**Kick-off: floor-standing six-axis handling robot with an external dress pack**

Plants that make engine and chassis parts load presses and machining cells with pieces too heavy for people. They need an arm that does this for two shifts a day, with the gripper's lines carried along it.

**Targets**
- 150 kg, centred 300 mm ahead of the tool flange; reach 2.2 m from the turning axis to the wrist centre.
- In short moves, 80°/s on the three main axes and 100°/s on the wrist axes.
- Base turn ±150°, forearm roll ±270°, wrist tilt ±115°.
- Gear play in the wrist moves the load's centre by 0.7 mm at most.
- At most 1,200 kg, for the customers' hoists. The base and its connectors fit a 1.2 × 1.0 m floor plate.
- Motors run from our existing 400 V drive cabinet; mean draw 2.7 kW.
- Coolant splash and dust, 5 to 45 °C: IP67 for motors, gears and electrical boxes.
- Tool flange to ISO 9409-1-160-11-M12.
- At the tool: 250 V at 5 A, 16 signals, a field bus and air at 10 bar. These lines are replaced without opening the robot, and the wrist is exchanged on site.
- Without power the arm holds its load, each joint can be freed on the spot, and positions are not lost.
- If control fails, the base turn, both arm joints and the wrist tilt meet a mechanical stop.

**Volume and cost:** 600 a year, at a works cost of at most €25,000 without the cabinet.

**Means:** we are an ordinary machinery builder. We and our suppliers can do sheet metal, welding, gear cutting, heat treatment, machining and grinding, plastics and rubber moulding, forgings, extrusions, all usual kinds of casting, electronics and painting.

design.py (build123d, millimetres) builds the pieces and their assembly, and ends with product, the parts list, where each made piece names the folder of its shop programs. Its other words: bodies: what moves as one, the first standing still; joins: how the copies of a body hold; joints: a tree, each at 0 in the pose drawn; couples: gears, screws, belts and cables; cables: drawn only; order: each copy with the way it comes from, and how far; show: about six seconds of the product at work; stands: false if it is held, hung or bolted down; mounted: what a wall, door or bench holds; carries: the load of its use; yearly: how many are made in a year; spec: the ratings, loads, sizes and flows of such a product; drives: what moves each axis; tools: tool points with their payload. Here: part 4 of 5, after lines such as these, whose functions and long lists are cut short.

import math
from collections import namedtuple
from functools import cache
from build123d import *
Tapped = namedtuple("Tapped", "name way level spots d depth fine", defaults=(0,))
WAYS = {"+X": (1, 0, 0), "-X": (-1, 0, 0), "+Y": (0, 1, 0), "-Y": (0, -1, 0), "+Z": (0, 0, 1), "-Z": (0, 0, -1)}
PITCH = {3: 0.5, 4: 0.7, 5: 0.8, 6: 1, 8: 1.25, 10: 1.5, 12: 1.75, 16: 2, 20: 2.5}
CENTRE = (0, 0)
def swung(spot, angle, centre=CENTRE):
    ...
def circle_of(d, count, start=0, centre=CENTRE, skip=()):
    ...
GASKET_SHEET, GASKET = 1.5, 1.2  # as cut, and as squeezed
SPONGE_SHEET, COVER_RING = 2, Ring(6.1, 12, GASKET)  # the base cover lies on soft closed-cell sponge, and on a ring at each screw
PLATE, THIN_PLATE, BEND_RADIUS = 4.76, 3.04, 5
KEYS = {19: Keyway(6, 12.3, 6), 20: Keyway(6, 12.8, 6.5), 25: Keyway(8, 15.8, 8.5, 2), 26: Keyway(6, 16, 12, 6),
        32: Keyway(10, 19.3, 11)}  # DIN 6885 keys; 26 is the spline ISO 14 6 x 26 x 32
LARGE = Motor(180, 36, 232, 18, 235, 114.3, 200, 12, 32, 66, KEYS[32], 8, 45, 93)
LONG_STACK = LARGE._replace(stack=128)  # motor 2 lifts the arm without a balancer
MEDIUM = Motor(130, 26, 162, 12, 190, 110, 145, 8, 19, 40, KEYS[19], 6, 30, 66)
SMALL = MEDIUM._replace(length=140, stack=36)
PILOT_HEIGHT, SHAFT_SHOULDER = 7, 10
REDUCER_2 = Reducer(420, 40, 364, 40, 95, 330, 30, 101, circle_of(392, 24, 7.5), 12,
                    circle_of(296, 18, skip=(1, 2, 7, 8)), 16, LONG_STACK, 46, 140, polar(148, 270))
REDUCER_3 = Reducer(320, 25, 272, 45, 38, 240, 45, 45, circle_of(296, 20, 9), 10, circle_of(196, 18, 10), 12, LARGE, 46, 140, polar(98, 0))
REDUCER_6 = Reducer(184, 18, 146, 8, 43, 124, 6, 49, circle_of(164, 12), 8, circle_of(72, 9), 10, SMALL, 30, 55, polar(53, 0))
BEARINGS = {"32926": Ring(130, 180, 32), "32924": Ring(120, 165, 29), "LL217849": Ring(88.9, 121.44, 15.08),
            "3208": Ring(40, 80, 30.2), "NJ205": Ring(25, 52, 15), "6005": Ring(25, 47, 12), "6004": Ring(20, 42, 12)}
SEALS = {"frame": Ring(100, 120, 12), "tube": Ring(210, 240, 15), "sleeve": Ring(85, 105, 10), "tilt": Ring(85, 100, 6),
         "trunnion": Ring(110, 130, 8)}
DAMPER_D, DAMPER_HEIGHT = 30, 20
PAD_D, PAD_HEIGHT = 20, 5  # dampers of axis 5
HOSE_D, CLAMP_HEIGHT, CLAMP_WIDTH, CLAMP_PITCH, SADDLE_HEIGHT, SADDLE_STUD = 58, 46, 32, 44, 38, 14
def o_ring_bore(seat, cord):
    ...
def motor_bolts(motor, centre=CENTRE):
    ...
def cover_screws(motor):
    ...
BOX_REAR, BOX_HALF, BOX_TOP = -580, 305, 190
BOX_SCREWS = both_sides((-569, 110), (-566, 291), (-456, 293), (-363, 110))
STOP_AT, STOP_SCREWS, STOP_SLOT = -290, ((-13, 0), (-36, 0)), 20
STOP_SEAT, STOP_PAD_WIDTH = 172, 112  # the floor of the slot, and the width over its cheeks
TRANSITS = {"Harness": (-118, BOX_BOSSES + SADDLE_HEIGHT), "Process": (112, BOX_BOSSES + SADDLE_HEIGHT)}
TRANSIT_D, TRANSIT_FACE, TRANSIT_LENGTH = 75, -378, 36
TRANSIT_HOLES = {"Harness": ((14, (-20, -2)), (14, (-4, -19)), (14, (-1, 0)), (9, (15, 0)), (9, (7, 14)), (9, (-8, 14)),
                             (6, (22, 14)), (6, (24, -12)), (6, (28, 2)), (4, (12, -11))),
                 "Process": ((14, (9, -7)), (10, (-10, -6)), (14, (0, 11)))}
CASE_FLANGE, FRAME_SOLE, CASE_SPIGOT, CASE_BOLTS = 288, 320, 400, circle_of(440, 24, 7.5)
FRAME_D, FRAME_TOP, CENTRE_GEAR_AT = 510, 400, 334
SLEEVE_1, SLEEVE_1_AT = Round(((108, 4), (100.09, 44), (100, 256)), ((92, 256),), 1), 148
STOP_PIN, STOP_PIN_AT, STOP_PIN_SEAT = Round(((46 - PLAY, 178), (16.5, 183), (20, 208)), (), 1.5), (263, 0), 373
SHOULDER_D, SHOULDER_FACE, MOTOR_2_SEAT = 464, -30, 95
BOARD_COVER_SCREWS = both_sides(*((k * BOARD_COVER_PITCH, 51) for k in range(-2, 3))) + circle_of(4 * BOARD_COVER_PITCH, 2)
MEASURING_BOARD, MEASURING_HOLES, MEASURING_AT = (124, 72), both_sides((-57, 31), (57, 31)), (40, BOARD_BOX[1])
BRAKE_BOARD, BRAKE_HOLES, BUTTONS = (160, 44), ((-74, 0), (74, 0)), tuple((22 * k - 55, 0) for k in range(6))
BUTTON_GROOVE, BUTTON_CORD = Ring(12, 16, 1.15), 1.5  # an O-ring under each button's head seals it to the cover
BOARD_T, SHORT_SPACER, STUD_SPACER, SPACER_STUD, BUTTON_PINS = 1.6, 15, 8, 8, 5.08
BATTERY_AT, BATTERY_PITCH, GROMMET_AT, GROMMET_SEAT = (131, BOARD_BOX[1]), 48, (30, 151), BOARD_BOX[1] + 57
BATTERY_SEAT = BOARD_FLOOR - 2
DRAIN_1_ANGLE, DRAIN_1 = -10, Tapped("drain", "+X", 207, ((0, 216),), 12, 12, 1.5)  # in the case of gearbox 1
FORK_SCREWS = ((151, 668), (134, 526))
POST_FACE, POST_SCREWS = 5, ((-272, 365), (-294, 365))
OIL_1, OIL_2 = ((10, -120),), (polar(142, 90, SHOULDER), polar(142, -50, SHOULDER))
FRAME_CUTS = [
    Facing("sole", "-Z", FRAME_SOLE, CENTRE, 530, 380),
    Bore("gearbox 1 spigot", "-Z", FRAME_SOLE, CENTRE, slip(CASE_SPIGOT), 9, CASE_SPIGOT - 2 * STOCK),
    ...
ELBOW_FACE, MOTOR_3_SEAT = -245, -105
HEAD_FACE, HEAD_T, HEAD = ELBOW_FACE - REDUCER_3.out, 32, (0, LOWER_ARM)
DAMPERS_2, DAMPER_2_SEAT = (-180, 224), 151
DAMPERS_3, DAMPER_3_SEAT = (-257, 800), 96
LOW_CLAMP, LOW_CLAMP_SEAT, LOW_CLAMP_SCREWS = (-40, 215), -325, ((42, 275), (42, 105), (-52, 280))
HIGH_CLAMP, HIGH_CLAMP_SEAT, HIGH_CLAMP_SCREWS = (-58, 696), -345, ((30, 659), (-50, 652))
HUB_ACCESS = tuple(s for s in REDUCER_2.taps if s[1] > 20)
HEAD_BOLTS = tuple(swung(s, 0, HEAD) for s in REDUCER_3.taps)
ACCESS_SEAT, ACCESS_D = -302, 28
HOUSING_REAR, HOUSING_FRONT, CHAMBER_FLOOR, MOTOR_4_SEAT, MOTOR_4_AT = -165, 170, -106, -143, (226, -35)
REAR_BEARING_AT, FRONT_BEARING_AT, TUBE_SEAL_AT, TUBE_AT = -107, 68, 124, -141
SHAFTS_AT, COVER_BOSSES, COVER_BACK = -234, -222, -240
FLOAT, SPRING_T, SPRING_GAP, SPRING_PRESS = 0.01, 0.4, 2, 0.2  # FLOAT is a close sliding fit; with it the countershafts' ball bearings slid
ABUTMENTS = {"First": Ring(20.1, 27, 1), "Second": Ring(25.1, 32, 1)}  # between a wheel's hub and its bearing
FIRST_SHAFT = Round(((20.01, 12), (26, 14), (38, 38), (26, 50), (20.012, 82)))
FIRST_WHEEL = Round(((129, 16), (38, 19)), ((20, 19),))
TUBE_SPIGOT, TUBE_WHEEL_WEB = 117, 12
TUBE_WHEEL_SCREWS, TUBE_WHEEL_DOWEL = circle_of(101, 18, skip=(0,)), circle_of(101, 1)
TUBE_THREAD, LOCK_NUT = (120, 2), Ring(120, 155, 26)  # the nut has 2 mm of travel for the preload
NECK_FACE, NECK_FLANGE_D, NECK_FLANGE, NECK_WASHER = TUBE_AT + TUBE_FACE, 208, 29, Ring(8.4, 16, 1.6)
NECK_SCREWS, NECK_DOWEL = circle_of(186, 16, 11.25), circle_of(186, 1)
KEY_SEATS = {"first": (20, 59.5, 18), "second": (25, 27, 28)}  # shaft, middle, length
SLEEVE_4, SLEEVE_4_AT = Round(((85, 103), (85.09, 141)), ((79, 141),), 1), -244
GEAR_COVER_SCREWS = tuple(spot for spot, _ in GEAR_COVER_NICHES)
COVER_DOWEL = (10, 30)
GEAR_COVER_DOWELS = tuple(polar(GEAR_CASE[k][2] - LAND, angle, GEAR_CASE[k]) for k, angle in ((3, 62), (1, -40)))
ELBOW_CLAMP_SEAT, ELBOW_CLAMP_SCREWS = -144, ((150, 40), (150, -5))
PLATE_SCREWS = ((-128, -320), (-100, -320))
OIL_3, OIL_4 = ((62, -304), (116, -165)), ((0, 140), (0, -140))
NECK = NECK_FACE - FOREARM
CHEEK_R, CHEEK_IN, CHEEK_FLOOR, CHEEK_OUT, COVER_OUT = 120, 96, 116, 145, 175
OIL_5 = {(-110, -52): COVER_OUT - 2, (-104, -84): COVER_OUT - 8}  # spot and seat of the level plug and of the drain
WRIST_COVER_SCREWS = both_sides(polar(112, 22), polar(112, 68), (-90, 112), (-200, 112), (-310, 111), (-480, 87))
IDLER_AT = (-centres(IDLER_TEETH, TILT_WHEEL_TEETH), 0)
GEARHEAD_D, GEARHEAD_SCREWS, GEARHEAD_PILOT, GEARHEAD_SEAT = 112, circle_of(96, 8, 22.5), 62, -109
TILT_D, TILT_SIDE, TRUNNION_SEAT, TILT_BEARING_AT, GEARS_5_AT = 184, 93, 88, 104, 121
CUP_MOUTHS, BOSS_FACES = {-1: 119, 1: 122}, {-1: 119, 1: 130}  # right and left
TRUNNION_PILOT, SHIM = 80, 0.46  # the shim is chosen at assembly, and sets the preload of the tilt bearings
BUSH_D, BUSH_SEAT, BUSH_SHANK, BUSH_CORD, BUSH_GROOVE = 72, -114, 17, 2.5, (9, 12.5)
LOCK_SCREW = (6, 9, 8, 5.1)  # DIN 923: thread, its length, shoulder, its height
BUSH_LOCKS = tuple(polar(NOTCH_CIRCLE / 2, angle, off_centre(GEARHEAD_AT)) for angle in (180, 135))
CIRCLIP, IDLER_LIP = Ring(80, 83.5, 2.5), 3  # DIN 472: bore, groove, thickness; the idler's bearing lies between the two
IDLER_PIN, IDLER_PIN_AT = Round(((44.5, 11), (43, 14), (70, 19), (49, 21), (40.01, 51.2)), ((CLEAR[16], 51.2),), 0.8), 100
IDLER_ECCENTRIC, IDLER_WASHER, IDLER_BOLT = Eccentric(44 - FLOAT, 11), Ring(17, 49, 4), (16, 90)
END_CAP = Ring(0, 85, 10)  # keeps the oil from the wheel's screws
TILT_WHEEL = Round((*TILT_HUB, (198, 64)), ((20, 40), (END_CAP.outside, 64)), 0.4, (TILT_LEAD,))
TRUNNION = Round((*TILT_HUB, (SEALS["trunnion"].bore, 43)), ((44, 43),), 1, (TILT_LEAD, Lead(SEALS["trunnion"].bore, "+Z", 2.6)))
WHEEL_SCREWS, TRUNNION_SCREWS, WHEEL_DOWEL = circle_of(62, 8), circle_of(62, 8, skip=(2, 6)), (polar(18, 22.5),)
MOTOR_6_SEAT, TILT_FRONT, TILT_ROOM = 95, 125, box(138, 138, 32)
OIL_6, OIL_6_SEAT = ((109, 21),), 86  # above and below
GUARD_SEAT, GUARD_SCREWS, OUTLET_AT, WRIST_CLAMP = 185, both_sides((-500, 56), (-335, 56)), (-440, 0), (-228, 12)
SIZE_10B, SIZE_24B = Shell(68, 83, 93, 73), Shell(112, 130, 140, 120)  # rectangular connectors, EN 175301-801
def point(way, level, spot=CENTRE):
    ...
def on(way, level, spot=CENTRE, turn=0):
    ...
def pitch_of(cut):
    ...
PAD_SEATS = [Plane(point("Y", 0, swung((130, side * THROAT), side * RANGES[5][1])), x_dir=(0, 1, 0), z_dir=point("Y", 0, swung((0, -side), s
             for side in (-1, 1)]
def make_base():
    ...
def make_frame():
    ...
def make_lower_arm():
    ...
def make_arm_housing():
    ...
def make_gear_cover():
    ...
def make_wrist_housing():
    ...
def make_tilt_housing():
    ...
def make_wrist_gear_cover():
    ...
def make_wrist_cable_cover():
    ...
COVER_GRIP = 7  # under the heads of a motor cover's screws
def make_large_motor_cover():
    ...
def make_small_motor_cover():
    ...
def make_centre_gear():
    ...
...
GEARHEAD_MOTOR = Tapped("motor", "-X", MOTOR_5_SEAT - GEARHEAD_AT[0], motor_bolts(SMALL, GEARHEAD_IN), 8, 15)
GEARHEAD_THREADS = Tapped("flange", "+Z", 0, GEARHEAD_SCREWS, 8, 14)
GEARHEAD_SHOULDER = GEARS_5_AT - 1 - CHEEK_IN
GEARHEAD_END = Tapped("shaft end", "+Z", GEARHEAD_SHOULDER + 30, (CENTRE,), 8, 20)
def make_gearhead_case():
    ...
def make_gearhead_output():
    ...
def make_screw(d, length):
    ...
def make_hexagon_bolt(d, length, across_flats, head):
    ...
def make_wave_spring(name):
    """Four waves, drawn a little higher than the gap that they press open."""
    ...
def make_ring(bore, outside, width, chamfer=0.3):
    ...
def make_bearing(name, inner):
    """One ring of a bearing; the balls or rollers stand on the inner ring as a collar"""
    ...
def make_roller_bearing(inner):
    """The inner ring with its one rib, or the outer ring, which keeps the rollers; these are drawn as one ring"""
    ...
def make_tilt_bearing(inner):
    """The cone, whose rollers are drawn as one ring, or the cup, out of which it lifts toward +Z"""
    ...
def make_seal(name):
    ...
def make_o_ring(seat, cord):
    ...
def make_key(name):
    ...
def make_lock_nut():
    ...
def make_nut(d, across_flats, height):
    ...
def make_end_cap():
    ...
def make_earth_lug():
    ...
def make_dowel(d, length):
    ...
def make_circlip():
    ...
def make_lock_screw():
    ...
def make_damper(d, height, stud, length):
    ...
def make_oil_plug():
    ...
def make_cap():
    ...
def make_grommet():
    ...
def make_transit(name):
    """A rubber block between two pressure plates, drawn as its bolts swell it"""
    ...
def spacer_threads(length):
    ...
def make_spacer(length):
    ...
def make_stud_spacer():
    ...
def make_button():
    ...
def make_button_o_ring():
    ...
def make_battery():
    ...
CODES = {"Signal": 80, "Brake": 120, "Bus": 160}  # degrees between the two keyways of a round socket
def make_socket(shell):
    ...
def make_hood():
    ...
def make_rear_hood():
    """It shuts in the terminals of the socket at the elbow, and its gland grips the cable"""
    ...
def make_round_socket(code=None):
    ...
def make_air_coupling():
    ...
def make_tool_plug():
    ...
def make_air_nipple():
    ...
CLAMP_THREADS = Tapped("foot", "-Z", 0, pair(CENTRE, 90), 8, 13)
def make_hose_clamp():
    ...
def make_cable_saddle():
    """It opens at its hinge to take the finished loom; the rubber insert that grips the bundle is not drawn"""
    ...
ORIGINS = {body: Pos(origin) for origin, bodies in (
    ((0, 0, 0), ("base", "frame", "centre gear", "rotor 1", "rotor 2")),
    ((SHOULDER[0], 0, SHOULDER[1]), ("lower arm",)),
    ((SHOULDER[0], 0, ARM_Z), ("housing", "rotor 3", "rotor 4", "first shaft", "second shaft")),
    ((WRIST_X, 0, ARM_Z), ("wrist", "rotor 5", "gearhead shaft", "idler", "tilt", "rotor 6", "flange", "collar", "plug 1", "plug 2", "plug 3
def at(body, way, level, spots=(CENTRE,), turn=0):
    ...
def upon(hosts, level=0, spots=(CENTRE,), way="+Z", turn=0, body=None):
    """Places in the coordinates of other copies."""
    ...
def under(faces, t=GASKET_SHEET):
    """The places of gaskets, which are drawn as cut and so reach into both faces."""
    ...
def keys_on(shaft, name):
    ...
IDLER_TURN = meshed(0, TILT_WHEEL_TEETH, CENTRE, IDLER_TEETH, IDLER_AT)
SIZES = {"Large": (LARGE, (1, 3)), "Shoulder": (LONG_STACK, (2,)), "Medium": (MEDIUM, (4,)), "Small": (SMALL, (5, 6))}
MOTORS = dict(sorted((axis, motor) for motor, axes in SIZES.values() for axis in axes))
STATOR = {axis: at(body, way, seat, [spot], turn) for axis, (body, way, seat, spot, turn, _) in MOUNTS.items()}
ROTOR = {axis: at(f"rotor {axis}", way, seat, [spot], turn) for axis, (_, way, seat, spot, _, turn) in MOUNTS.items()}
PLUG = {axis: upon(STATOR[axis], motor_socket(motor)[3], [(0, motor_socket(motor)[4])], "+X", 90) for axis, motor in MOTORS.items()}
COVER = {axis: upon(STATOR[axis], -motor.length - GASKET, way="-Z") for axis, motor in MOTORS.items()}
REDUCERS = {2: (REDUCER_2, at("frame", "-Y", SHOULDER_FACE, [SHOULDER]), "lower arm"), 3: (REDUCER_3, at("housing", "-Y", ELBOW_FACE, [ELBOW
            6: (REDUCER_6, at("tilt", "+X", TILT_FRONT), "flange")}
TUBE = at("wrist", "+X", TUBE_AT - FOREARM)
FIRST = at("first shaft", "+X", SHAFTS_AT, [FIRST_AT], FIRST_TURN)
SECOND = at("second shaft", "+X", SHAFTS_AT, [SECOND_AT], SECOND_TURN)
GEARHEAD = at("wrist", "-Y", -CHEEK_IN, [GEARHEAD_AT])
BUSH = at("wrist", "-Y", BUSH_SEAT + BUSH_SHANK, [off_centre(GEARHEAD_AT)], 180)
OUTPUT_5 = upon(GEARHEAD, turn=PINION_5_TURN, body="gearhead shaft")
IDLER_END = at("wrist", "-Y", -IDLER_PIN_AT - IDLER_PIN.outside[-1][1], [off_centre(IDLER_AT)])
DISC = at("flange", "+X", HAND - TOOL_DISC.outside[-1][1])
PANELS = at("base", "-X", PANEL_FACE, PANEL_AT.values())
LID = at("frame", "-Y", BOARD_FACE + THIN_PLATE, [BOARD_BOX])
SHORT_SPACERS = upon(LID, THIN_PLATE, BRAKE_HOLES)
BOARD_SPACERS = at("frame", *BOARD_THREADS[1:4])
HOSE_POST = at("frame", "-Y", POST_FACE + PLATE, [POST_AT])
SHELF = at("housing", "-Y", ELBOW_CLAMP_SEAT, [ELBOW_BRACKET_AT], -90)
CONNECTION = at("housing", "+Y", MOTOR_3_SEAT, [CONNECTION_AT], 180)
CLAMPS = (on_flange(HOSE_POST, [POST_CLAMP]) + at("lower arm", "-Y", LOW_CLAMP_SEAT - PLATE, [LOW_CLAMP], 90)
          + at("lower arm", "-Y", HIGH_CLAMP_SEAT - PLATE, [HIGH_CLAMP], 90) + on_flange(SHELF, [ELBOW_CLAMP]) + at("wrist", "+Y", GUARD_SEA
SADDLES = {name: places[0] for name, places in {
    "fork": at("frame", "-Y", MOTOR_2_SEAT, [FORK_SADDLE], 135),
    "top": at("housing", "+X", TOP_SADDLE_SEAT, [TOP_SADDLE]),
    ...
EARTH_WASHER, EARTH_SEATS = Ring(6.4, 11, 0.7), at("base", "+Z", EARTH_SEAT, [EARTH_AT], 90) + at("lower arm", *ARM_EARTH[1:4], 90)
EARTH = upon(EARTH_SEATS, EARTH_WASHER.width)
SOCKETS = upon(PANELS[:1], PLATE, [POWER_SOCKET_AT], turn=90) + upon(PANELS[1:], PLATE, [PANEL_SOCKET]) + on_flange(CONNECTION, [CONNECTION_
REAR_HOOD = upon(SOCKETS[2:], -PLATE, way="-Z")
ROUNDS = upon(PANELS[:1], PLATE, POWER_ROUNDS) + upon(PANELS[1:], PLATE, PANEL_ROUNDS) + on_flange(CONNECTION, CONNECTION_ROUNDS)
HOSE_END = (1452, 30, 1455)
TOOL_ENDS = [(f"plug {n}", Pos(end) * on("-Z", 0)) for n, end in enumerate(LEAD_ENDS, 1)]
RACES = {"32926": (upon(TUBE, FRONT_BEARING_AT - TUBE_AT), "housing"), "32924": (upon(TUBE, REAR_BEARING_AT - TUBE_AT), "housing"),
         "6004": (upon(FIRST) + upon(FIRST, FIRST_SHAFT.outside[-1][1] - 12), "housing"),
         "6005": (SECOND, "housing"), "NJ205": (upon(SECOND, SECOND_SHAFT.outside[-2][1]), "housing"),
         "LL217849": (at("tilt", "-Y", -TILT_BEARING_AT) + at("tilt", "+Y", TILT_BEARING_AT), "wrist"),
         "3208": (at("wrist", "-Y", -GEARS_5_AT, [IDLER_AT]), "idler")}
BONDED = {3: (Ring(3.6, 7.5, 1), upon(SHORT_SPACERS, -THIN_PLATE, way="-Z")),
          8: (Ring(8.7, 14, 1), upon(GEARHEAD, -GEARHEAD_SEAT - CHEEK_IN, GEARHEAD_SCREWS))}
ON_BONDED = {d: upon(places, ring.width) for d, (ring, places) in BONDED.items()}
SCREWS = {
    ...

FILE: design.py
    "Elbow bolt": (12, 55, at("lower arm", "-Y", HEAD_FACE - HEAD_T, HEAD_BOLTS)),
    "Large motor bolt": (12, 35, [p for axis in (1, 2, 3) for p in upon(STATOR[axis], -LARGE.flange_t, motor_bolts(LARGE), "-Z")]),
    "Small motor bolt": (8, 25, [p for axis in (4, 5, 6) for p in upon(STATOR[axis], -SMALL.flange_t, motor_bolts(SMALL), "-Z")]),
    "Motor cover screw": (5, 16, [p for axis, motor in MOTORS.items() for p in upon(COVER[axis], COVER_GRIP, cover_screws(motor))]),
    "Pinion screw": (8, 20, upon(ROTOR[1], LARGE.reach + 5) + upon(OUTPUT_5, GEARHEAD_END.level + 5)),
    "Pinion 4 screw": (6, 16, upon(ROTOR[4], MEDIUM.reach + 5)),
    "Input gear screw": (8, 90, upon(ROTOR[2] + ROTOR[3], REDUCER_2.gear_end)),
    "Input gear 6 screw": (6, 25, upon(ROTOR[6], REDUCER_6.gear_end)),
    "Gear cover screw": (8, 70, at("housing", "-X", HOUSING_REAR - 56, GEAR_COVER_SCREWS)),
    "Tube wheel screw": (8, 30, upon(TUBE, -TUBE_WHEEL_WEB, TUBE_WHEEL_SCREWS, "-Z")),
    "Neck screw": (8, 50, at("wrist", "+X", NECK + NECK_FLANGE + NECK_WASHER.width, NECK_SCREWS)),
    "Gearhead screw": (8, 25, ON_BONDED[8]),
    "Tilt wheel screw": (12, 60, at("tilt", "-Y", -TRUNNION_SEAT - TILT_WHEEL.bore[0][1], WHEEL_SCREWS)),
    "Trunnion screw": (10, 60, at("tilt", "+Y", TRUNNION_SEAT + TRUNNION.bore[0][1], TRUNNION_SCREWS)),
    "Wrist cover screw": (6, 20, at("wrist", "-Y", -CHEEK_OUT - 7, WRIST_COVER_SCREWS) + at("wrist", "+Y", CHEEK_OUT + 7, WRIST_COVER_SCREWS)),
    "Tool disc screw": (10, 25, upon(DISC, 12, REDUCER_6.taps)),
    "Board cover screw": (6, 12, upon(LID, 0, BOARD_COVER_SCREWS, "-Z")),
    "Spacer screw": (3, 8, upon(ON_BONDED[3], STUD_SPACER + THIN_PLATE)),
    "Board screw": (3, 6, upon(SHORT_SPACERS, SHORT_SPACER + BOARD_T) + upon(BOARD_SPACERS, STUD_SPACER + BOARD_T)),
    "Battery screw": (6, 12, at("frame", "+Y", BATTERY_SEAT + 4, circle_of(BATTERY_PITCH, 2, 90, BATTERY_AT))),
    "Clamp screw": (8, 16, upon(CLAMPS, -PLATE, CLAMP_THREADS.spots, "-Z")),
    "Bracket screw": (8, 20, at("frame", "+Y", POST_FACE + PLATE, POST_SCREWS) + at("frame", "+Y", MOTOR_2_SEAT + PLATE, FORK_SCREWS)
                      + at("lower arm", "-Y", LOW_CLAMP_SEAT - PLATE, LOW_CLAMP_SCREWS) + at("lower arm", "-Y", HIGH_CLAMP_SEAT - PLATE, HIGH_CLAMP_SCREWS)
                      + at("housing", "-Y", ELBOW_CLAMP_SEAT - PLATE, ELBOW_CLAMP_SCREWS) + at("housing", "+Y", MOTOR_3_SEAT + PLATE, PLATE_SCREWS)
                      + at("wrist", "+Y", GUARD_SEAT + PLATE, GUARD_SCREWS))}

PLACES = {
    "Base": at("base", "+Z", 0),
    "Base cover": at("base", "+Z", BOX_TOP),
    "Power panel": PANELS[:1],
    "Connector panel": PANELS[1:],
    "Stop block": at("base", "+Z", STOP_SEAT, [(STOP_AT, 0)]),
    "Base sleeve": at("base", "+Z", SLEEVE_1_AT),
    "Gearbox 1 hub": at("base", "+Z", 0),
    "Gearbox 1 case": at("frame", "+Z", 0),
    "Gearbox 1 input": at("centre gear", "+Z", 0),
    "Gearbox 1 O-ring": at("frame", "+Z", FRAME_SOLE + 4),
    "Centre gear": at("centre gear", "+Z", CENTRE_GEAR_AT),
    "Pinion 1": upon(ROTOR[1], SHAFT_SHOULDER),
    "Frame": at("frame", "+Z", 0),
    "Frame seal": at("frame", "-Z", FRAME_TOP),
    "Stop pin": at("frame", "+Z", STOP_PIN_SEAT - STOP_PIN.outside[0][1], [STOP_PIN_AT]),
    "Lower arm": at("lower arm", "+Z", 0),
    "Access cap": at("lower arm", "-Y", ACCESS_SEAT, HUB_ACCESS),
    "Damper": [p for way, side in (("+X", 1), ("-X", -1)) for spot, seat in ((DAMPERS_2, DAMPER_2_SEAT), (DAMPERS_3, DAMPER_3_SEAT))
               for p in at("lower arm", way, side * seat, [spot])],
    "Arm housing": at("housing", "+Z", 0),
    "Gear cover": at("housing", "+Z", 0),
    "Arm tube": TUBE,
    "Tube wheel": upon(TUBE, -TUBE_WHEEL_WEB),
    "Lock nut": upon(TUBE, REAR_BEARING_AT - TUBE_AT - LOCK_NUT.width),
    "Neck washer": at("wrist", "+X", NECK + NECK_FLANGE, NECK_SCREWS),
    "Tube sleeve": upon(TUBE, SLEEVE_4_AT - TUBE_AT),
    "Tube seal": at("housing", "-X", TUBE_SEAL_AT + SEALS["tube"].width),
    "Sleeve seal": at("housing", "+X", COVER_BACK - 1),
    "Pinion 4": upon(ROTOR[4], SHAFT_SHOULDER),
    "First shaft": FIRST,
    "First key": keys_on(FIRST, "first"),
    "First wheel": upon(FIRST, FIRST_SHAFT.outside[-2][1]),
    "Second shaft": SECOND,
    "Second key": keys_on(SECOND, "second"),
    "Second wheel": upon(SECOND, BEARINGS["6005"].width + ABUTMENTS["Second"].width),
    "First ring": upon(FIRST, FIRST_SHAFT.outside[-2][1] + FIRST_WHEEL.outside[-1][1]),
    "Second ring": upon(SECOND, BEARINGS["6005"].width),
    "Wave spring 6004": upon(FIRST, -SPRING_GAP, body="housing"),
    "Wave spring 6005": upon(SECOND, -SPRING_GAP, body="housing"),
    "Gearhead bush": BUSH,
    "Bush O-ring": upon(BUSH, sum(BUSH_GROOVE) / 2),
    "Bush screw": at("wrist", "-Y", BUSH_SEAT, BUSH_LOCKS[:1]),
    "Wrist housing": at("wrist", "+Z", 0),
    "Wrist gear cover": at("wrist", "+Z", 0),
    "Wrist cable cover": at("wrist", "+Z", 0),
    "Wrist damper": [("wrist", ORIGINS["wrist"] * seat.location) for seat in PAD_SEATS],
    "Gearhead case": GEARHEAD,
    "Gearhead input": ROTOR[5],
    "Gearhead output": OUTPUT_5,
    "Gearhead O-ring": upon(GEARHEAD, 7),
    "Pinion 5": upon(OUTPUT_5, GEARHEAD_SHOULDER),
    "Idler": at("idler", "-Y", IDLER_LIP - GEARS_5_AT, [IDLER_AT], IDLER_TURN),
    "Idler circlip": at("idler", "-Y", -GEARS_5_AT - BEARINGS["3208"].width, [IDLER_AT]),
    "Idler pin": at("wrist", "-Y", -IDLER_PIN_AT, [IDLER_AT]),
    "Idler washer": IDLER_END,
    "Idler screw": upon(IDLER_END, IDLER_WASHER.width),
    "End cap": at("tilt", "-Y", END_CAP.width - TRUNNION_SEAT - TILT_WHEEL.bore[-1][1]),
    "Tilt wheel": at("tilt", "-Y", -TRUNNION_SEAT),
    "Trunnion": at("tilt", "+Y", TRUNNION_SEAT),
    "Trunnion shim": at("tilt", "+Y", TRUNNION_SEAT - SHIM),
    "Trunnion seal": at("wrist", "-Y", BOSS_FACES[1]),
    "Tilt seal": at("wrist", "-Y", -CHEEK_IN - 1) + at("wrist", "+Y", CHEEK_IN + 1),
    "Tilt housing": at("tilt", "+Z", 0),
    "Tool disc": DISC,
    "Pinion washer": upon(ROTOR[1], LARGE.reach + 2) + upon(OUTPUT_5, GEARHEAD_END.level + 2),
    "Pinion 4 washer": upon(ROTOR[4], MEDIUM.reach + 2),
    "Cover dowel": at("housing", "-X", HOUSING_REAR + 14, GEAR_COVER_DOWELS),
    "Dowel": (upon(TUBE, 9, TUBE_WHEEL_DOWEL, "-Z") + at("wrist", "-X", NECK + 9, NECK_DOWEL) + at("tilt", "-Y", 9 - TRUNNION_SEAT, WHEEL_DOWEL)
              + [p for reducer, case, output in REDUCERS.values() for p in upon(case, reducer.out - 9, [reducer.dowel], body=output)]),
    "Oil plug": (at("frame", "+Z", 384, OIL_1) + at("frame", "+Y", MOTOR_2_SEAT, OIL_2) + at("housing", "+Y", MOTOR_3_SEAT, OIL_3)
                 + at("housing", "-X", COVER_BACK - 2, OIL_4) + [p for spot, seat in OIL_5.items() for p in at("wrist", "-Y", -seat, [spot])]
                 + at("tilt", "+Z", OIL_6_SEAT, OIL_6) + at("tilt", "-Z", -OIL_6_SEAT, OIL_6)
                 + upon(at("frame", "+Z", 0, turn=DRAIN_1_ANGLE), DRAIN_1.level, DRAIN_1.spots, "+X")),
    **{f"Gearbox {axis} {part}": places for axis, (reducer, case, output) in REDUCERS.items() for part, places in (
        ("case", case), ("carrier", upon(case, body=output)), ("input", ROTOR[axis]), ("O-ring", upon(case, reducer_seal(reducer)[1])))},
    **{f"{size} motor {part}": [p for axis in axes for p in (ROTOR if part == "rotor" else STATOR)[axis]]
       for size, (_, axes) in SIZES.items() for part in ("case", "stator", "rotor", "brake", "resolver", "seal")},
    **{f"{size} motor bearing": [p for axis in axes for z in (-20, motor_inside(motor)[3]) for p in upon(STATOR[axis], z)] for size, (motor, axes) in SIZES.items()},
    **{f"{size} motor {part}": [p for axis in axes for p in places[axis]] for size, axes in (("Large", (1, 2, 3)), ("Small", (4, 5, 6)))
       for part, places in (("cover", COVER), ("gasket", {axis: under(COVER[axis]) for axis in MOTORS}), ("plug", PLUG),
                            ("O-ring", {axis: upon(STATOR[axis], PILOT_HEIGHT / 2) for axis in MOTORS}))},
    **{f"Bearing {name} inner": places for name, (places, _) in RACES.items()},
    **{f"Bearing {name} outer": upon(places, body=body) for name, (places, body) in RACES.items()},
    "Base gasket": under(at("base", "+Z", BOX_TOP), SPONGE_SHEET),
    "Cover ring": at("base", "+Z", BOX_TOP - GASKET, BOX_SCREWS),
    "Board gasket": under(upon(LID, THIN_PLATE + GASKET)),
    "Panel gasket": under(PANELS),
    **{f"{name} transit": at("base", "+X", TRANSIT_FACE, [spot]) for name, spot in TRANSITS.items()},
    "Wrist gasket": under(at("wrist", "-Y", -CHEEK_OUT) + at("wrist", "+Y", CHEEK_OUT)),
    **{f"Bonded washer {d}": places for d, (_, places) in BONDED.items()},
    "Earth washer": EARTH_SEATS,
    "Earth lug": EARTH,
    "Button nut": upon(LID, THIN_PLATE, BUTTONS),
    "Socket nut": upon(ROUNDS, -PLATE, way="-Z"),
    "Saddle nut": upon([SADDLES[name] for name in ("fork", "guard", "elbow", "lines")], -PLATE, way="-Z"),
    "Board cover": LID,
    "Brake button": upon(LID, 0, BUTTONS, "-Z"),
    "Button O-ring": upon(LID, -BUTTON_GROOVE.width / 2, BUTTONS, "-Z"),
    "Short spacer": SHORT_SPACERS,
    "Stud spacer": BOARD_SPACERS + ON_BONDED[3],
    "Button guard": upon(LID, -BONDED[3][0].width - STUD_SPACER, way="-Z"),
    "Brake board": upon(LID, THIN_PLATE + SHORT_SPACER),
    "Measuring board": at("frame", "+Y", BATTERY_SEAT + STUD_SPACER, [MEASURING_AT]),
    "Battery": at("frame", "+Y", BATTERY_SEAT, [BATTERY_AT]),
    "Grommet": at("frame", "+Z", GROMMET_SEAT, [GROMMET_AT]),
    "Power socket": SOCKETS[:1],
    "Process socket": SOCKETS[1:],
    "Process plug": SOCKETS[2:],
    "Rear hood": REAR_HOOD,
    "Signal socket": ROUNDS[:1],
    "Brake socket": ROUNDS[1:2],
    "Bus socket": ROUNDS[2::2],
    "Air coupling": ROUNDS[3::2],
    "Fork bracket": at("frame", "-Y", MOTOR_2_SEAT + PLATE),
    "Hose post": HOSE_POST,
    "Low clamp plate": at("lower arm", "-Y", LOW_CLAMP_SEAT),
    "High clamp plate": at("lower arm", "-Y", HIGH_CLAMP_SEAT),
    "Elbow bracket": SHELF,
    "Connection plate": CONNECTION,
    "Wrist guard": at("wrist", "-Y", GUARD_SEAT + PLATE),
    "Hose clamp": CLAMPS,
    "Hose collar": [("collar", Pos(HOSE_END) * on("+X", -CLAMP_HEIGHT, turn=90))],
    "Cable saddle": list(SADDLES.values()),
    "Tool plug": TOOL_ENDS[:2],
    "Air nipple": TOOL_ENDS[2:],
    **{name: places for name, (_, _, places) in SCREWS.items()}}


def placed(name, piece):
    return [place * piece for _, place in PLACES[name]]


def screws(name):
    return placed(name, make_screw(*SCREWS[name][:2]))


if __name__ == "__main__":
    assembly = Compound(children=[
        *placed("Base", make_base()),  # Base
        *placed("Base cover", make_base_cover()),  # Base cover
        *placed("Connector panel", make_connector_panel()),  # Connector panel
        *placed("Power panel", make_power_panel()),  # Power panel
        *placed("Stop block", make_stop_block()),  # Stop block
        *placed("Base sleeve", make_base_sleeve()),  # Base sleeve
        *placed("Gearbox 1 hub", make_gearbox_1_hub()),  # Gearbox 1 hub
        *placed("Gearbox 1 case", make_gearbox_1_case()),  # Gearbox 1 case
        *placed("Gearbox 1 input", make_gearbox_1_input()),  # Gearbox 1 input
        *placed("Gearbox 1 O-ring", make_o_ring(CASE_SPIGOT, 3)),  # Gearbox 1 O-ring
        *placed("Centre gear", make_centre_gear()),  # Centre gear
        *placed("Pinion 1", make_pinion_1()),  # Pinion 1
        *placed("Frame", make_frame()),  # Frame
        *placed("Frame seal", make_seal("frame")),  # Frame seal
        *placed("Stop pin", make_stop_pin()),  # Stop pin
        *placed("Lower arm", make_lower_arm()),  # Lower arm
        *placed("Access cap", make_cap()),  # Access cap
        *placed("Damper", make_damper(DAMPER_D, DAMPER_HEIGHT, 8, 10)),  # Damper
        *placed("Arm housing", make_arm_housing()),  # Arm housing
        *placed("Gear cover", make_gear_cover()),  # Gear cover
        *placed("Arm tube", make_arm_tube()),  # Arm tube
        *placed("Tube wheel", make_tube_wheel()),  # Tube wheel
        *placed("Neck washer", make_ring(*NECK_WASHER, 0)),  # Neck washer
        *placed("Lock nut", make_lock_nut()),  # Lock nut
        *placed("Tube sleeve", make_tube_sleeve()),  # Tube sleeve
        *placed("Tube seal", make_seal("tube")),  # Tube seal
        *placed("Sleeve seal", make_seal("sleeve")),  # Sleeve seal
        *placed("Pinion 4", make_pinion_4()),  # Pinion 4
        *placed("First shaft", make_first_shaft()),  # First shaft
        *placed("First key", make_key("first")),  # First key
        *placed("First wheel", make_first_wheel()),  # First wheel
        *placed("Second shaft", make_second_shaft()),  # Second shaft
        *placed("Second key", make_key("second")),  # Second key
        *placed("Second wheel", make_second_wheel()),  # Second wheel
        *placed("First ring", make_ring(*ABUTMENTS["First"], 0)),  # First ring
        *placed("Second ring", make_ring(*ABUTMENTS["Second"], 0)),  # Second ring
        *placed("Wave spring 6004", make_wave_spring("6004")),  # Wave spring 6004
        *placed("Wave spring 6005", make_wave_spring("6005")),  # Wave spring 6005
        *placed("Wrist housing", make_wrist_housing()),  # Wrist housing
        *placed("Wrist gear cover", make_wrist_gear_cover()),  # Wrist gear cover
        *placed("Wrist cable cover", make_wrist_cable_cover()),  # Wrist cable cover
        *placed("Wrist damper", make_damper(PAD_D, PAD_HEIGHT, 6, 8)),  # Wrist damper
        *placed("Gearhead case", make_gearhead_case()),  # Gearhead case
        *placed("Gearhead input", make_input_gear(REDUCER_6._replace(gear_end=46.7))),  # Gearhead input
        *placed("Gearhead output", make_gearhead_output()),  # Gearhead output
        *placed("Gearhead O-ring", make_o_ring(GEARHEAD_PILOT, 2)),  # Gearhead O-ring
        *placed("Gearhead bush", make_gearhead_bush()),  # Gearhead bush
        *placed("Bush O-ring", make_o_ring(BUSH_D, BUSH_CORD)),  # Bush O-ring
        *placed("Bush screw", make_lock_screw()),  # Bush screw
        *placed("Pinion 5", make_pinion_5()),  # Pinion 5
        *placed("Idler", make_idler()),  # Idler
        *placed("Idler circlip", make_circlip()),  # Idler circlip
        *placed("Idler pin", make_idler_pin()),  # Idler pin
        *placed("Idler washer", make_ring(*IDLER_WASHER)),  # Idler washer
        *placed("Idler screw", make_hexagon_bolt(*IDLER_BOLT, 24, 10)),  # Idler screw
        *placed("End cap", make_end_cap()),  # End cap
        *placed("Tilt wheel", make_tilt_wheel()),  # Tilt wheel
        *placed("Trunnion", make_trunnion()),  # Trunnion
        *placed("Trunnion shim", make_trunnion_shim()),  # Trunnion shim
        *placed("Trunnion seal", make_seal("trunnion")),  # Trunnion seal
        *placed("Tilt seal", make_seal("tilt")),  # Tilt seal
        *placed("Tilt housing", make_tilt_housing()),  # Tilt housing
        *placed("Tool disc", make_tool_disc()),  # Tool disc
        *placed("Pinion washer", make_ring(9, 42, 3)),  # Pinion washer
        *placed("Pinion 4 washer", make_ring(6.6, 28, 3)),  # Pinion 4 washer
        *placed("Dowel", make_dowel(8, 18)),  # Dowel
        *placed("Cover dowel", make_dowel(*COVER_DOWEL)),  # Cover dowel
        *placed("Oil plug", make_oil_plug()),  # Oil plug
        *placed("Gearbox 2 case", make_reducer_case(REDUCER_2)),  # Gearbox 2 case
        *placed("Gearbox 2 carrier", make_reducer_carrier(REDUCER_2, MOTOR_2_SEAT - SHOULDER_FACE)),  # Gearbox 2 carrier
        *placed("Gearbox 2 input", make_input_gear(REDUCER_2)),  # Gearbox 2 input
        *placed("Gearbox 2 O-ring", make_o_ring(REDUCER_2.body, 4)),  # Gearbox 2 O-ring
        *placed("Gearbox 3 case", make_reducer_case(REDUCER_3)),  # Gearbox 3 case
        *placed("Gearbox 3 carrier", make_reducer_carrier(REDUCER_3, MOTOR_3_SEAT - ELBOW_FACE)),  # Gearbox 3 carrier
        *placed("Gearbox 3 input", make_input_gear(REDUCER_3)),  # Gearbox 3 input
        *placed("Gearbox 3 O-ring", make_o_ring(REDUCER_3.body, 4)),  # Gearbox 3 O-ring
        *placed("Gearbox 6 case", make_reducer_case(REDUCER_6)),  # Gearbox 6 case
        *placed("Gearbox 6 carrier", make_reducer_carrier(REDUCER_6, TILT_FRONT - MOTOR_6_SEAT)),  # Gearbox 6 carrier
        *placed("Gearbox 6 input", make_input_gear(REDUCER_6)),  # Gearbox 6 input
        *placed("Gearbox 6 O-ring", make_o_ring(REDUCER_6.body, 2)),  # Gearbox 6 O-ring
        *placed("Large motor case", make_motor_case(LARGE)),  # Large motor case
        *placed("Large motor stator", make_motor_stator(LARGE)),  # Large motor stator
        *placed("Large motor rotor", make_motor_rotor(LARGE)),  # Large motor rotor
        *placed("Large motor brake", make_motor_brake(LARGE)),  # Large motor brake
        *placed("Large motor resolver", make_motor_resolver(LARGE)),  # Large motor resolver
        *placed("Large motor seal", make_motor_seal(LARGE)),  # Large motor seal
        *placed("Shoulder motor case", make_motor_case(LONG_STACK)),  # Shoulder motor case
        *placed("Shoulder motor stator", make_motor_stator(LONG_STACK)),  # Shoulder motor stator
        *placed("Shoulder motor rotor", make_motor_rotor(LONG_STACK)),  # Shoulder motor rotor
        *placed("Shoulder motor brake", make_motor_brake(LONG_STACK)),  # Shoulder motor brake
        *placed("Shoulder motor resolver", make_motor_resolver(LONG_STACK)),  # Shoulder motor resolver
        *placed("Shoulder motor seal", make_motor_seal(LONG_STACK)),  # Shoulder motor seal
        *placed("Shoulder motor bearing", make_motor_bearing(LONG_STACK)),  # Shoulder motor bearing
        *placed("Medium motor case", make_motor_case(MEDIUM)),  # Medium motor case
        *placed("Medium motor stator", make_motor_stator(MEDIUM)),  # Medium motor stator
        *placed("Medium motor rotor", make_motor_rotor(MEDIUM)),  # Medium motor rotor
        *placed("Medium motor brake", make_motor_brake(MEDIUM)),  # Medium motor brake
        *placed("Medium motor resolver", make_motor_resolver(MEDIUM)),  # Medium motor resolver
        *placed("Medium motor seal", make_motor_seal(MEDIUM)),  # Medium motor seal
        *placed("Small motor case", make_motor_case(SMALL)),  # Small motor case
        *placed("Small motor stator", make_motor_stator(SMALL)),  # Small motor stator
        *placed("Small motor rotor", make_motor_rotor(SMALL)),  # Small motor rotor
        *placed("Small motor brake", make_motor_brake(SMALL)),  # Small motor brake
        *placed("Small motor resolver", make_motor_resolver(SMALL)),  # Small motor resolver
        *placed("Small motor seal", make_motor_seal(SMALL)),  # Small motor seal
        *placed("Large motor bearing", make_motor_bearing(LARGE)),  # Large motor bearing
        *placed("Medium motor bearing", make_motor_bearing(MEDIUM)),  # Medium motor bearing
        *placed("Small motor bearing", make_motor_bearing(SMALL)),  # Small motor bearing
        *placed("Large motor cover", make_large_motor_cover()),  # Large motor cover
        *placed("Large motor gasket", make_large_motor_gasket()),  # Large motor gasket
        *placed("Large motor plug", make_motor_plug(LARGE)),  # Large motor plug
        *placed("Large motor O-ring", make_o_ring(LARGE.pilot, 2)),  # Large motor O-ring
        *placed("Small motor cover", make_small_motor_cover()),  # Small motor cover
        *placed("Small motor gasket", make_small_motor_gasket()),  # Small motor gasket
        *placed("Small motor plug", make_motor_plug(SMALL)),  # Small motor plug
        *placed("Small motor O-ring", make_o_ring(SMALL.pilot, 2)),  # Small motor O-ring
        *placed("Bearing 32926 inner", make_bearing("32926", inner=True)),  # Bearing 32926 inner
        *placed("Bearing 32924 inner", make_bearing("32924", inner=True)),  # Bearing 32924 inner
        *placed("Bearing 6004 inner", make_bearing("6004", inner=True)),  # Bearing 6004 inner
        *placed("Bearing 6005 inner", make_bearing("6005", inner=True)),  # Bearing 6005 inner
        *placed("Bearing NJ205 inner", make_roller_bearing(inner=True)),  # Bearing NJ205 inner
        *placed("Bearing LL217849 inner", make_tilt_bearing(inner=True)),  # Bearing LL217849 inner
        *placed("Bearing 3208 inner", make_bearing("3208", inner=True)),  # Bearing 3208 inner
        *placed("Bearing 32926 outer", make_bearing("32926", inner=False)),  # Bearing 32926 outer
        *placed("Bearing 32924 outer", make_bearing("32924", inner=False)),  # Bearing 32924 outer
        *placed("Bearing 6004 outer", make_bearing("6004", inner=False)),  # Bearing 6004 outer
        *placed("Bearing 6005 outer", make_bearing("6005", inner=False)),  # Bearing 6005 outer
        *placed("Bearing NJ205 outer", make_roller_bearing(inner=False)),  # Bearing NJ205 outer
        *placed("Bearing LL217849 outer", make_tilt_bearing(inner=False)),  # Bearing LL217849 outer
        *placed("Bearing 3208 outer", make_bearing("3208", inner=False)),  # Bearing 3208 outer
        *placed("Base gasket", make_base_gasket()),  # Base gasket
        *placed("Cover ring", make_ring(*COVER_RING, 0)),  # Cover ring
        *placed("Board gasket", make_board_gasket()),  # Board gasket
        *placed("Panel gasket", make_panel_gasket()),  # Panel gasket
        *placed("Harness transit", make_transit("Harness")),  # Harness transit
        *placed("Process transit", make_transit("Process")),  # Process transit
        *placed("Wrist gasket", make_wrist_gasket()),  # Wrist gasket
        *placed("Bonded washer 3", make_ring(*BONDED[3][0], 0)),  # Bonded washer 3
        *placed("Bonded washer 8", make_ring(*BONDED[8][0], 0)),  # Bonded washer 8
        *placed("Earth washer", make_ring(*EARTH_WASHER, 0)),  # Earth washer
        *placed("Earth lug", make_earth_lug()),  # Earth lug
        *placed("Button nut", make_nut(12, 14, 3)),  # Button nut
        *placed("Socket nut", make_nut(20, 24, 4)),  # Socket nut
        *placed("Saddle nut", make_nut(8, 13, 6.8)),  # Saddle nut
        *placed("Board cover", make_board_cover()),  # Board cover
        *placed("Brake button", make_button()),  # Brake button
        *placed("Button O-ring", make_button_o_ring()),  # Button O-ring
        *placed("Short spacer", make_spacer(SHORT_SPACER)),  # Short spacer
        *placed("Stud spacer", make_stud_spacer()),  # Stud spacer
        *placed("Button guard", make_button_guard()),  # Button guard

        *placed("Brake board", make_brake_board()),  # Brake board
        *placed("Measuring board", make_measuring_board()),  # Measuring board
        *placed("Battery", make_battery()),  # Battery
        *placed("Grommet", make_grommet()),  # Grommet
        *placed("Power socket", make_socket(SIZE_24B)),  # Power socket
        *placed("Process socket", make_socket(SIZE_10B)),  # Process socket
        *placed("Process plug", make_hood()),  # Process plug
        *placed("Rear hood", make_rear_hood()),  # Rear hood
        *placed("Signal socket", make_round_socket(CODES["Signal"])),  # Signal socket
        *placed("Brake socket", make_round_socket(CODES["Brake"])),  # Brake socket
        *placed("Bus socket", make_round_socket(CODES["Bus"])),  # Bus socket
        *placed("Air coupling", make_air_coupling()),  # Air coupling
        *placed("Fork bracket", make_fork_bracket()),  # Fork bracket
        *placed("Hose post", make_hose_post()),  # Hose post
        *placed("Low clamp plate", make_low_clamp_plate()),  # Low clamp plate
        *placed("High clamp plate", make_high_clamp_plate()),  # High clamp plate
        *placed("Elbow bracket", make_elbow_bracket()),  # Elbow bracket
        *placed("Connection plate", make_connection_plate()),  # Connection plate
        *placed("Wrist guard", make_wrist_guard()),  # Wrist guard
        *placed("Hose clamp", make_hose_clamp()),  # Hose clamp
        *placed("Hose collar", make_hose_clamp()),  # Hose collar
        *placed("Cable saddle", make_cable_saddle()),  # Cable saddle
        *placed("Tool plug", make_tool_plug()),  # Tool plug
        *placed("Air nipple", make_air_nipple()),  # Air nipple
        *screws("Hub bolt"),  # Hub bolt
        *screws("Frame bolt"),  # Frame bolt
        *screws("Centre gear screw"),  # Centre gear screw
        *screws("Stop block screw"),  # Stop block screw
        *screws("Base cover screw"),  # Base cover screw
        *screws("Earth screw"),  # Earth screw
        *screws("Panel screw"),  # Panel screw
        *screws("Socket screw"),  # Socket screw
        *screws("Gearbox 2 bolt"),  # Gearbox 2 bolt
        *screws("Gearbox 3 bolt"),  # Gearbox 3 bolt
        *screws("Gearbox 6 bolt"),  # Gearbox 6 bolt
        *screws("Shoulder bolt"),  # Shoulder bolt
        *screws("Elbow bolt"),  # Elbow bolt
        *screws("Large motor bolt"),  # Large motor bolt
        *screws("Small motor bolt"),  # Small motor bolt
        *screws("Motor cover screw"),  # Motor cover screw
        *screws("Pinion screw"),  # Pinion screw
        *screws("Pinion 4 screw"),  # Pinion 4 screw
        *screws("Input gear screw"),  # Input gear screw
        *screws("Input gear 6 screw"),  # Input gear 6 screw
        *screws("Gear cover screw"),  # Gear cover screw
        *screws("Tube wheel screw"),  # Tube wheel screw
        *screws("Neck screw"),  # Neck screw
        *screws("Gearhead screw"),  # Gearhead screw
        *screws("Tilt wheel screw"),  # Tilt wheel screw
        *screws("Trunnion screw"),  # Trunnion screw
        *screws("Wrist cover screw"),  # Wrist cover screw
        *screws("Tool disc screw"),  # Tool disc screw
        *screws("Board cover screw"),  # Board cover screw
        *screws("Spacer screw"),  # Spacer screw
        *screws("Board screw"),  # Board screw
        *screws("Battery screw"),  # Battery screw
        *screws("Clamp screw"),  # Clamp screw
        *screws("Bracket screw"),  # Bracket screw
    ])


# ---------------------------------------------------------------- pieces
ORANGE, DARK, IRON, GEAR_STEEL, SHEET_STEEL = "#f07c14 paint", "#45474d paint", "ductile iron", "case-hardening steel 16MnCr5", "mild steel S235"


def threads(*cuts):
    return [{"male": False, "d": cut.d, "pitch": pitch_of(cut), "from": point(cut.way, cut.level, spot),
             "to": point(cut.way, cut.level - sum(WAYS[cut.way]) * cut.depth, spot)} for cut in cuts for spot in cut.spots]


def stud(d, pitch, start, end):
    return [{"male": True, "d": d, "pitch": pitch, "from": [0, 0, start], "to": [0, 0, end]}]


def nut_thread(d, pitch, height):
    return threads(Tapped("nut", "+Z", height, [CENTRE], d, height, pitch))


def made(material, finish, *names):
    return {name: {"folder": name.lower().replace(" ", "_"), "material": material, "finish": finish} for name in names}


def bought(name, grams, finish="steel", material="steel", **more):
    return {"bought": name, "grams": grams, "finish": finish, "material": material, **more}


SERVOS = {"Large": ("AC servo motor 5 kW 400 V, 24 Nm at 2000 rpm, 32 Nm at standstill, 75 Nm peak, 4000 rpm at most, with 24 V brake, resolver and seal", 22500),
          "Shoulder": ("AC servo motor 5.6 kW 400 V, 36 Nm at 1500 rpm, 44 Nm at standstill, 75 Nm peak, 4000 rpm at most, with 24 V brake, resolver and seal", 27000),
          "Medium": ("AC servo motor 2 kW 400 V, 9.5 Nm at 2000 rpm, 30 Nm peak, 5000 rpm at most, with 24 V brake, resolver and seal", 9600),
          "Small": ("AC servo motor 1.2 kW 400 V, 5.7 Nm at 2000 rpm, 16 Nm peak, 5000 rpm at most, with 24 V brake, resolver and seal", 6600)}
GEARBOX_1 = "hollow cycloidal reducer 43:1, 4900 Nm, with main bearings and seals"
GEARHEAD_5 = "right-angle planetary gearbox 60:1, 300 Nm, 520 Nm peak, 2 arcmin, with taper roller bearings for 18 kN on a pinion"
GEARBOXES = {2: ("cycloidal reducer 261:1, 7900 Nm at 10 rpm, 7000 Nm at 15 rpm, 17500 Nm peak, with main bearings and seal", 25000, 52000, 1100),
             3: ("cycloidal reducer 201:1, 4400 Nm, with main bearings and seal", 11000, 27000, 1100),
             6: ("cycloidal reducer 93:1, 600 Nm, with main bearings and seal", 2700, 4200, 160)}
BEARING_NAMES = {"32926": ("taper roller bearing 32926, 130 x 180 x 32", 1200, 1200), "32924": ("taper roller bearing 32924, 120 x 165 x 29", 900, 900),
                 "LL217849": ("taper roller bearing LL217849/LL217810, 88.9 x 121.44 x 15.08", 320, 140),  # grams of the inner and the outer ring
                 "3208": ("double-row ball bearing 3208, 40 x 80 x 30.2", 290, 290),
                 "NJ205": ("cylindrical roller bearing NJ205 C3, 25 x 52 x 15", 38, 102)}  # C3: both its rings are pressed
O_RINGS = {"Gearbox 1": (CASE_SPIGOT, 3), **{f"Gearbox {axis}": (r.body, reducer_seal(r)[0]) for axis, (r, _, _) in REDUCERS.items()},
           "Gearhead": (GEARHEAD_PILOT, 2), "Bush": (BUSH_D, BUSH_CORD), "Large motor": (LARGE.pilot, 2), "Small motor": (SMALL.pilot, 2)}
PIECES = {
    **made(IRON, ORANGE, "Base", "Frame", "Lower arm", "Arm housing", "Tilt housing"),
    **made(IRON, "cast iron", "Arm tube"),
    **made("aluminium A356", ORANGE, "Wrist housing", "Gear cover", "Wrist gear cover", "Wrist cable cover", "Large motor cover", "Small motor cover"),
    **made(GEAR_STEEL, "steel", "Centre gear", "Pinion 1", "Pinion 4", "Pinion 5", "First shaft", "First wheel", "Second shaft", "Second wheel",
           "Tube wheel", "Idler", "Tilt wheel"),
    **made("steel C45", "steel", "Idler pin", "Gearhead bush", "Trunnion", "Base sleeve", "Tube sleeve", "Tool disc"),
    **made("steel C45", ORANGE, "Stop pin", "Stop block"),
    **made(SHEET_STEEL, ORANGE, "Base cover", "Board cover", "Button guard"),
    **made("stainless spring steel 301", "steel", "Trunnion shim"),
    **made(SHEET_STEEL, "zinc steel", "Connector panel", "Power panel"),
    **made(SHEET_STEEL, "#8a5a1e paint", "Fork bracket", "Hose post", "Low clamp plate", "High clamp plate"),
    **made(SHEET_STEEL, DARK, "Elbow bracket", "Connection plate", "Wrist guard"),
    **made("foam", "black rubber", "Base gasket"),  # oil-resistant sponge rubber, ASTM D1056 2B1
    **made("rubber NBR", "black rubber", "Board gasket", "Panel gasket", "Wrist gasket", "Large motor gasket", "Small motor gasket"),
    **made("FR4", "green plastic", "Measuring board", "Brake board"),
    **{f"{size} motor {part}": bought(SERVOS[size][0], round(SERVOS[size][1] * share), finish, material, threads=threads(*cuts))
       for size, (motor, _) in SIZES.items() for part, share, finish, material, cuts in (
           ("case", 0.26, ORANGE, "aluminium", [cover_threads(motor)]), ("stator", 0.34, "copper", "steel", []), ("rotor", 0.22, "steel", "steel", [shaft_thread(motor)]),
           ("brake", 0.15, "blackened steel", "steel", []), ("resolver", 0.01, "steel", "steel", []), ("bearing", 0.01, "steel", "steel", []),
           ("seal", 0.0007, "black rubber", "rubber FKM", []))},
    "Gearbox 1 hub": bought(GEARBOX_1, 110000, ORANGE),
    "Gearbox 1 case": bought(GEARBOX_1, 38000, ORANGE, threads=[
        {**thread, **{end: swung(thread[end], DRAIN_1_ANGLE) for end in ("from", "to")}} for thread in threads(DRAIN_1)]),
    "Gearbox 1 input": bought(GEARBOX_1, 7000, threads=threads(INPUT_THREADS)),
    **{f"Gearbox {axis} case": bought(name, case, ORANGE) for axis, (name, case, _, _) in GEARBOXES.items()},
    **{f"Gearbox {axis} carrier": bought(name, carrier, threads=threads(carrier_threads(REDUCERS[axis][0]))) for axis, (name, _, carrier, _) in GEARBOXES.items()},
    **{f"Gearbox {axis} input": bought(name, gear) for axis, (name, _, _, gear) in GEARBOXES.items()},
    "Gearhead case": bought(GEARHEAD_5, 5300, "blackened steel", threads=threads(GEARHEAD_MOTOR, GEARHEAD_THREADS)),
    "Gearhead input": bought(GEARHEAD_5, 130),
    "Gearhead output": bought(GEARHEAD_5, 1500, threads=threads(GEARHEAD_END)),
    **{f"Bearing {name} {ring}": bought(BEARING_NAMES[name][0], BEARING_NAMES[name][1 if ring == "inner" else 2]) if name in BEARING_NAMES else {"bought": f"BEARING {name}"}
       for name in BEARINGS for ring in ("inner", "outer")},
    **{f"{name.capitalize()} seal": bought(f"radial shaft seal {s.bore} x {s.outside} x {s.width}", round(s.outside * s.width / 16), "black rubber", "rubber FKM")
       for name, s in SEALS.items()},
    **{f"{name} O-ring": {"bought": f"ORING {o_ring_bore(seat, cord)}x{cord}"} for name, (seat, cord) in O_RINGS.items()},
    **{f"{name.capitalize()} key": bought(f"parallel key DIN 6885 A, {KEYS[shaft].width} x {length}", round(KEYS[shaft].width**2 * length / 150))
       for name, (shaft, _, length) in KEY_SEATS.items()},
    "Lock nut": bought("precision lock nut M120 x 2 with three radial locking screws", 1400, threads=nut_thread(*TUBE_THREAD, LOCK_NUT.width)),
    "Neck washer": {"bought": "ISO7089 M8"},  # hardened, 300 HV
    "Idler circlip": bought(f"circlip DIN 472 {CIRCLIP.bore} x {CIRCLIP.width}", 22, "blackened steel", "spring steel", flexible=True),
    "Bush screw": bought("shoulder screw DIN 923 M6 x 5", 7, threads=stud(LOCK_SCREW[0], PITCH[LOCK_SCREW[0]], 0, -LOCK_SCREW[1])),
    "Socket nut": bought("gland lock nut M20 x 1.5", 7, "nickel", "brass", threads=nut_thread(20, 1.5, 4)),
    "Button nut": bought("panel nut M12 x 1", 1.4, "nickel", "brass", threads=nut_thread(12, 1, 3)),
    "Saddle nut": {"bought": "ISO4032 M8"},
    **{f"Bonded washer {d}": bought(f"Usit washer {ring.bore} x {ring.outside} x {ring.width}, steel with a bonded NBR lip", d / 8, "zinc steel")
       for d, (ring, _) in BONDED.items()},
    "End cap": bought(f"rubber-coated end cap {END_CAP.outside} x {END_CAP.width}", 40, "black rubber", "rubber NBR"),
    **{f"{name} ring": bought(f"hardened shim ring {ring.bore:.0f} x {ring.outside} x {ring.width}", 2) for name, ring in ABUTMENTS.items()},
    **{f"Wave spring {name}": bought(f"wave spring washer for bearing {name}, {SPRING_T} thick, 3.2 high free", 2, material="spring steel", flexible=True) for name in ("6004", "6005")},
    "Cover ring": bought(f"support washer DIN 988 S {COVER_RING.bore:.0f} x {COVER_RING.outside} x {COVER_RING.width}", 0.8),
    "Earth washer": bought("serrated contact washer DIN 6798 A 6.4", 0.4, "zinc steel"),
    "Earth lug": bought("crimp ring terminal M6, 4 mm2", 3, "tin", "copper"),
    "Idler washer": bought("hardened shaft end washer {} x {} x {}".format(*IDLER_WASHER), 52),
    "Idler screw": {"bought": "ISO4017 M{}x{}".format(*IDLER_BOLT)},  # grade 10.9
    "Dowel": {"bought": "ISO2338 8x18"},
    "Cover dowel": {"bought": "ISO2338 {}x{}".format(*COVER_DOWEL)},
    "Pinion washer": bought("shaft end washer 9 x 42 x 3", 31),
    "Pinion 4 washer": bought("shaft end washer 6.6 x 28 x 3", 14),
    "Oil plug": bought("screw plug DIN 908 M12 x 1.5 with seal", 12, "zinc steel", threads=stud(12, 1.5, 0, -10)),
    "Damper": bought("polyurethane buffer 30 x 20 with M8 stud", 30, "black plastic", "polyurethane", threads=stud(8, 1.25, 0, -10)),
    "Wrist damper": bought("polyurethane buffer 20 x 5 with M6 stud", 6, "black plastic", "polyurethane", threads=stud(6, 1, 0, -8)),
    "Access cap": bought("push-in cap for a 28 mm hole", 4, "#f07c14 plastic", "TPE"),
    "Grommet": bought("split multiple cable grommet for a 44 mm hole, 9 x 6 mm", 28, "black rubber", "rubber NBR"),
    **{f"{name} transit": bought(f"split expanding cable seal for a {TRANSIT_D} mm hole, {len(ways)} cables, IP68, with strain relief", 360, "black rubber", "rubber NBR")
       for name, ways in TRANSIT_HOLES.items()},
    "Short spacer": bought(f"hexagon spacer M3 x {SHORT_SPACER}", 3, "brass", "brass", threads=threads(*spacer_threads(SHORT_SPACER))),
    "Stud spacer": bought(f"hexagon spacer M3 x {STUD_SPACER} with stud", 2, "nickel", "brass",
                          threads=threads(spacer_threads(STUD_SPACER)[1]) + stud(3, PITCH[3], 0, -SPACER_STUD)),
    "Button O-ring": {"bought": f"ORING {BUTTON_GROOVE.bore}x{BUTTON_CORD}"},
    "Brake button": bought("push button M12, IP67, 24 V 5 A", 9, "black plastic", threads=stud(12, 1, 0, -9)),
    "Battery": bought("lithium primary battery pack 3.6 V 7 Ah with fuse and diode", 90, "black plastic", "ABS"),
    "Large motor plug": bought("keyed motor plug 630 V 40 A with brake and resolver contacts", 220, ORANGE, "aluminium"),
    "Small motor plug": bought("keyed motor plug 630 V 16 A with brake and resolver contacts", 60, "black plastic", "PA6"),
    "Power socket": bought("rectangular bulkhead connector size 24B with flange gasket, IP67, 690 V, 9 contacts of 40 A and 18 of 16 A", 480, "grey paint", "aluminium"),
    "Process socket": bought("rectangular bulkhead connector size 10B with flange gasket, IP67, 250 V 10 A", 260, "#c8481e paint", "aluminium"),
    "Process plug": bought("rectangular plug with hood 250 V 10 A", 240, DARK, "aluminium"),
    "Rear hood": bought("rear housing for a size 10B bulkhead connector, with gasket and M25 strain-relief gland, IP67", 230, DARK, "aluminium"),
    **{f"{name} socket": bought(f"round bulkhead connector M20 with O-ring and potted cable outlet, IP67, 50 V 8 A, coded {code} degrees", 70, "nickel", "brass", threads=stud(20, 1.5, 0, -10))
       for name, code in CODES.items()},
    "Air coupling": bought("bulkhead air coupling M20 with O-ring, 16 bar", 90, "brass", "brass", threads=stud(20, 1.5, 0, -10)),
    "Tool plug": bought("round cable plug M23", 90, DARK, "brass"),
    "Air nipple": bought("crimped air hose end with union nut, 16 bar", 80, "blackened steel"),
    "Hose clamp": bought("hinged conduit clamp NW52", 260, "aluminium", "aluminium", threads=threads(CLAMP_THREADS)),
    "Hose collar": bought("conduit end collar NW52", 260, "aluminium", "aluminium"),
    "Cable saddle": bought("hinged cable clamp 46 with rubber insert and M8 stud", 45, "aluminium", "aluminium", threads=stud(8, 1.25, 0, -SADDLE_STUD)),
    **{name: {"bought": f"ISO4762 M{d}x{length}"} for name, (d, length, _) in SCREWS.items()}}
PIECES["Stop pin"]["threads"] = stud(20, PITCH[20], STOP_PIN.outside[1][1], STOP_PIN.outside[2][1])
PIECES["Frame"]["threads"] = threads(*(cut for cut in FRAME_CUTS if cut.name == "stop pin"))


def copies(name, *numbers):
    return [f"{name}-{n}" for n in numbers or range(1, len(PLACES[name]) + 1)]


BODIES = {body: [copy for name, places in PLACES.items() for copy, (own, _) in zip(copies(name), places) if own == body] for body in ORIGINS}
PRESSED = [
    ("Base sleeve-1", "Gearbox 1 hub-1"), ("Frame seal-1", "Frame-1"), ("Grommet-1", "Frame-1"), ("Tube seal-1", "Arm housing-1"), ("Sleeve seal-1", "Gear cover-1"),
    ("Tube sleeve-1", "Arm tube-1"), ("Pinion 1-1", "Large motor rotor-1"), ("Pinion 4-1", "Medium motor rotor-1"), ("Pinion 5-1", "Gearhead output-1"),
    ("First wheel-1", "First shaft-1"), ("Second wheel-1", "Second shaft-1"), ("Process plug-1", "Process socket-2"),
    ("Bearing 3208 inner-1", "Idler pin-1"), ("Bearing 3208 outer-1", "Idler-1"), ("Bearing NJ205 outer-1", "Arm housing-1"), ("End cap-1", "Tilt wheel-1"),
    *((f"Bearing {name} {ring}-1", host) for name in ("32926", "32924") for ring, host in (("inner", "Arm tube-1"), ("outer", "Arm housing-1"))),
    *((copy, shaft) for name, shaft in (("6004", "First shaft-1"), ("6005", "Second shaft-1"), ("NJ205", "Second shaft-1")) for copy in copies(f"Bearing {name} inner")),
    *zip(copies("Bearing LL217849 inner"), ("Tilt wheel-1", "Trunnion-1")),
    *((copy, "Wrist housing-1") for copy in copies("Bearing LL217849 outer") + copies("Tilt seal") + copies("Trunnion seal")),
    *zip(copies("Dowel"), ("Arm tube-1", "Arm tube-1", "Tilt housing-1", *(f"Gearbox {axis} carrier-1" for axis in REDUCERS))),
    *((copy, "Arm housing-1") for copy in copies("Cover dowel")), *((f"{name} transit-1", "Base-1") for name in TRANSITS),
    *((copy, "Lower arm-1") for copy in copies("Access cap")),
    *zip(copies("Large motor plug") + copies("Small motor plug"),
         ("Large motor case-1", "Shoulder motor case-1", "Large motor case-2", "Medium motor case-1", *copies("Small motor case")))]
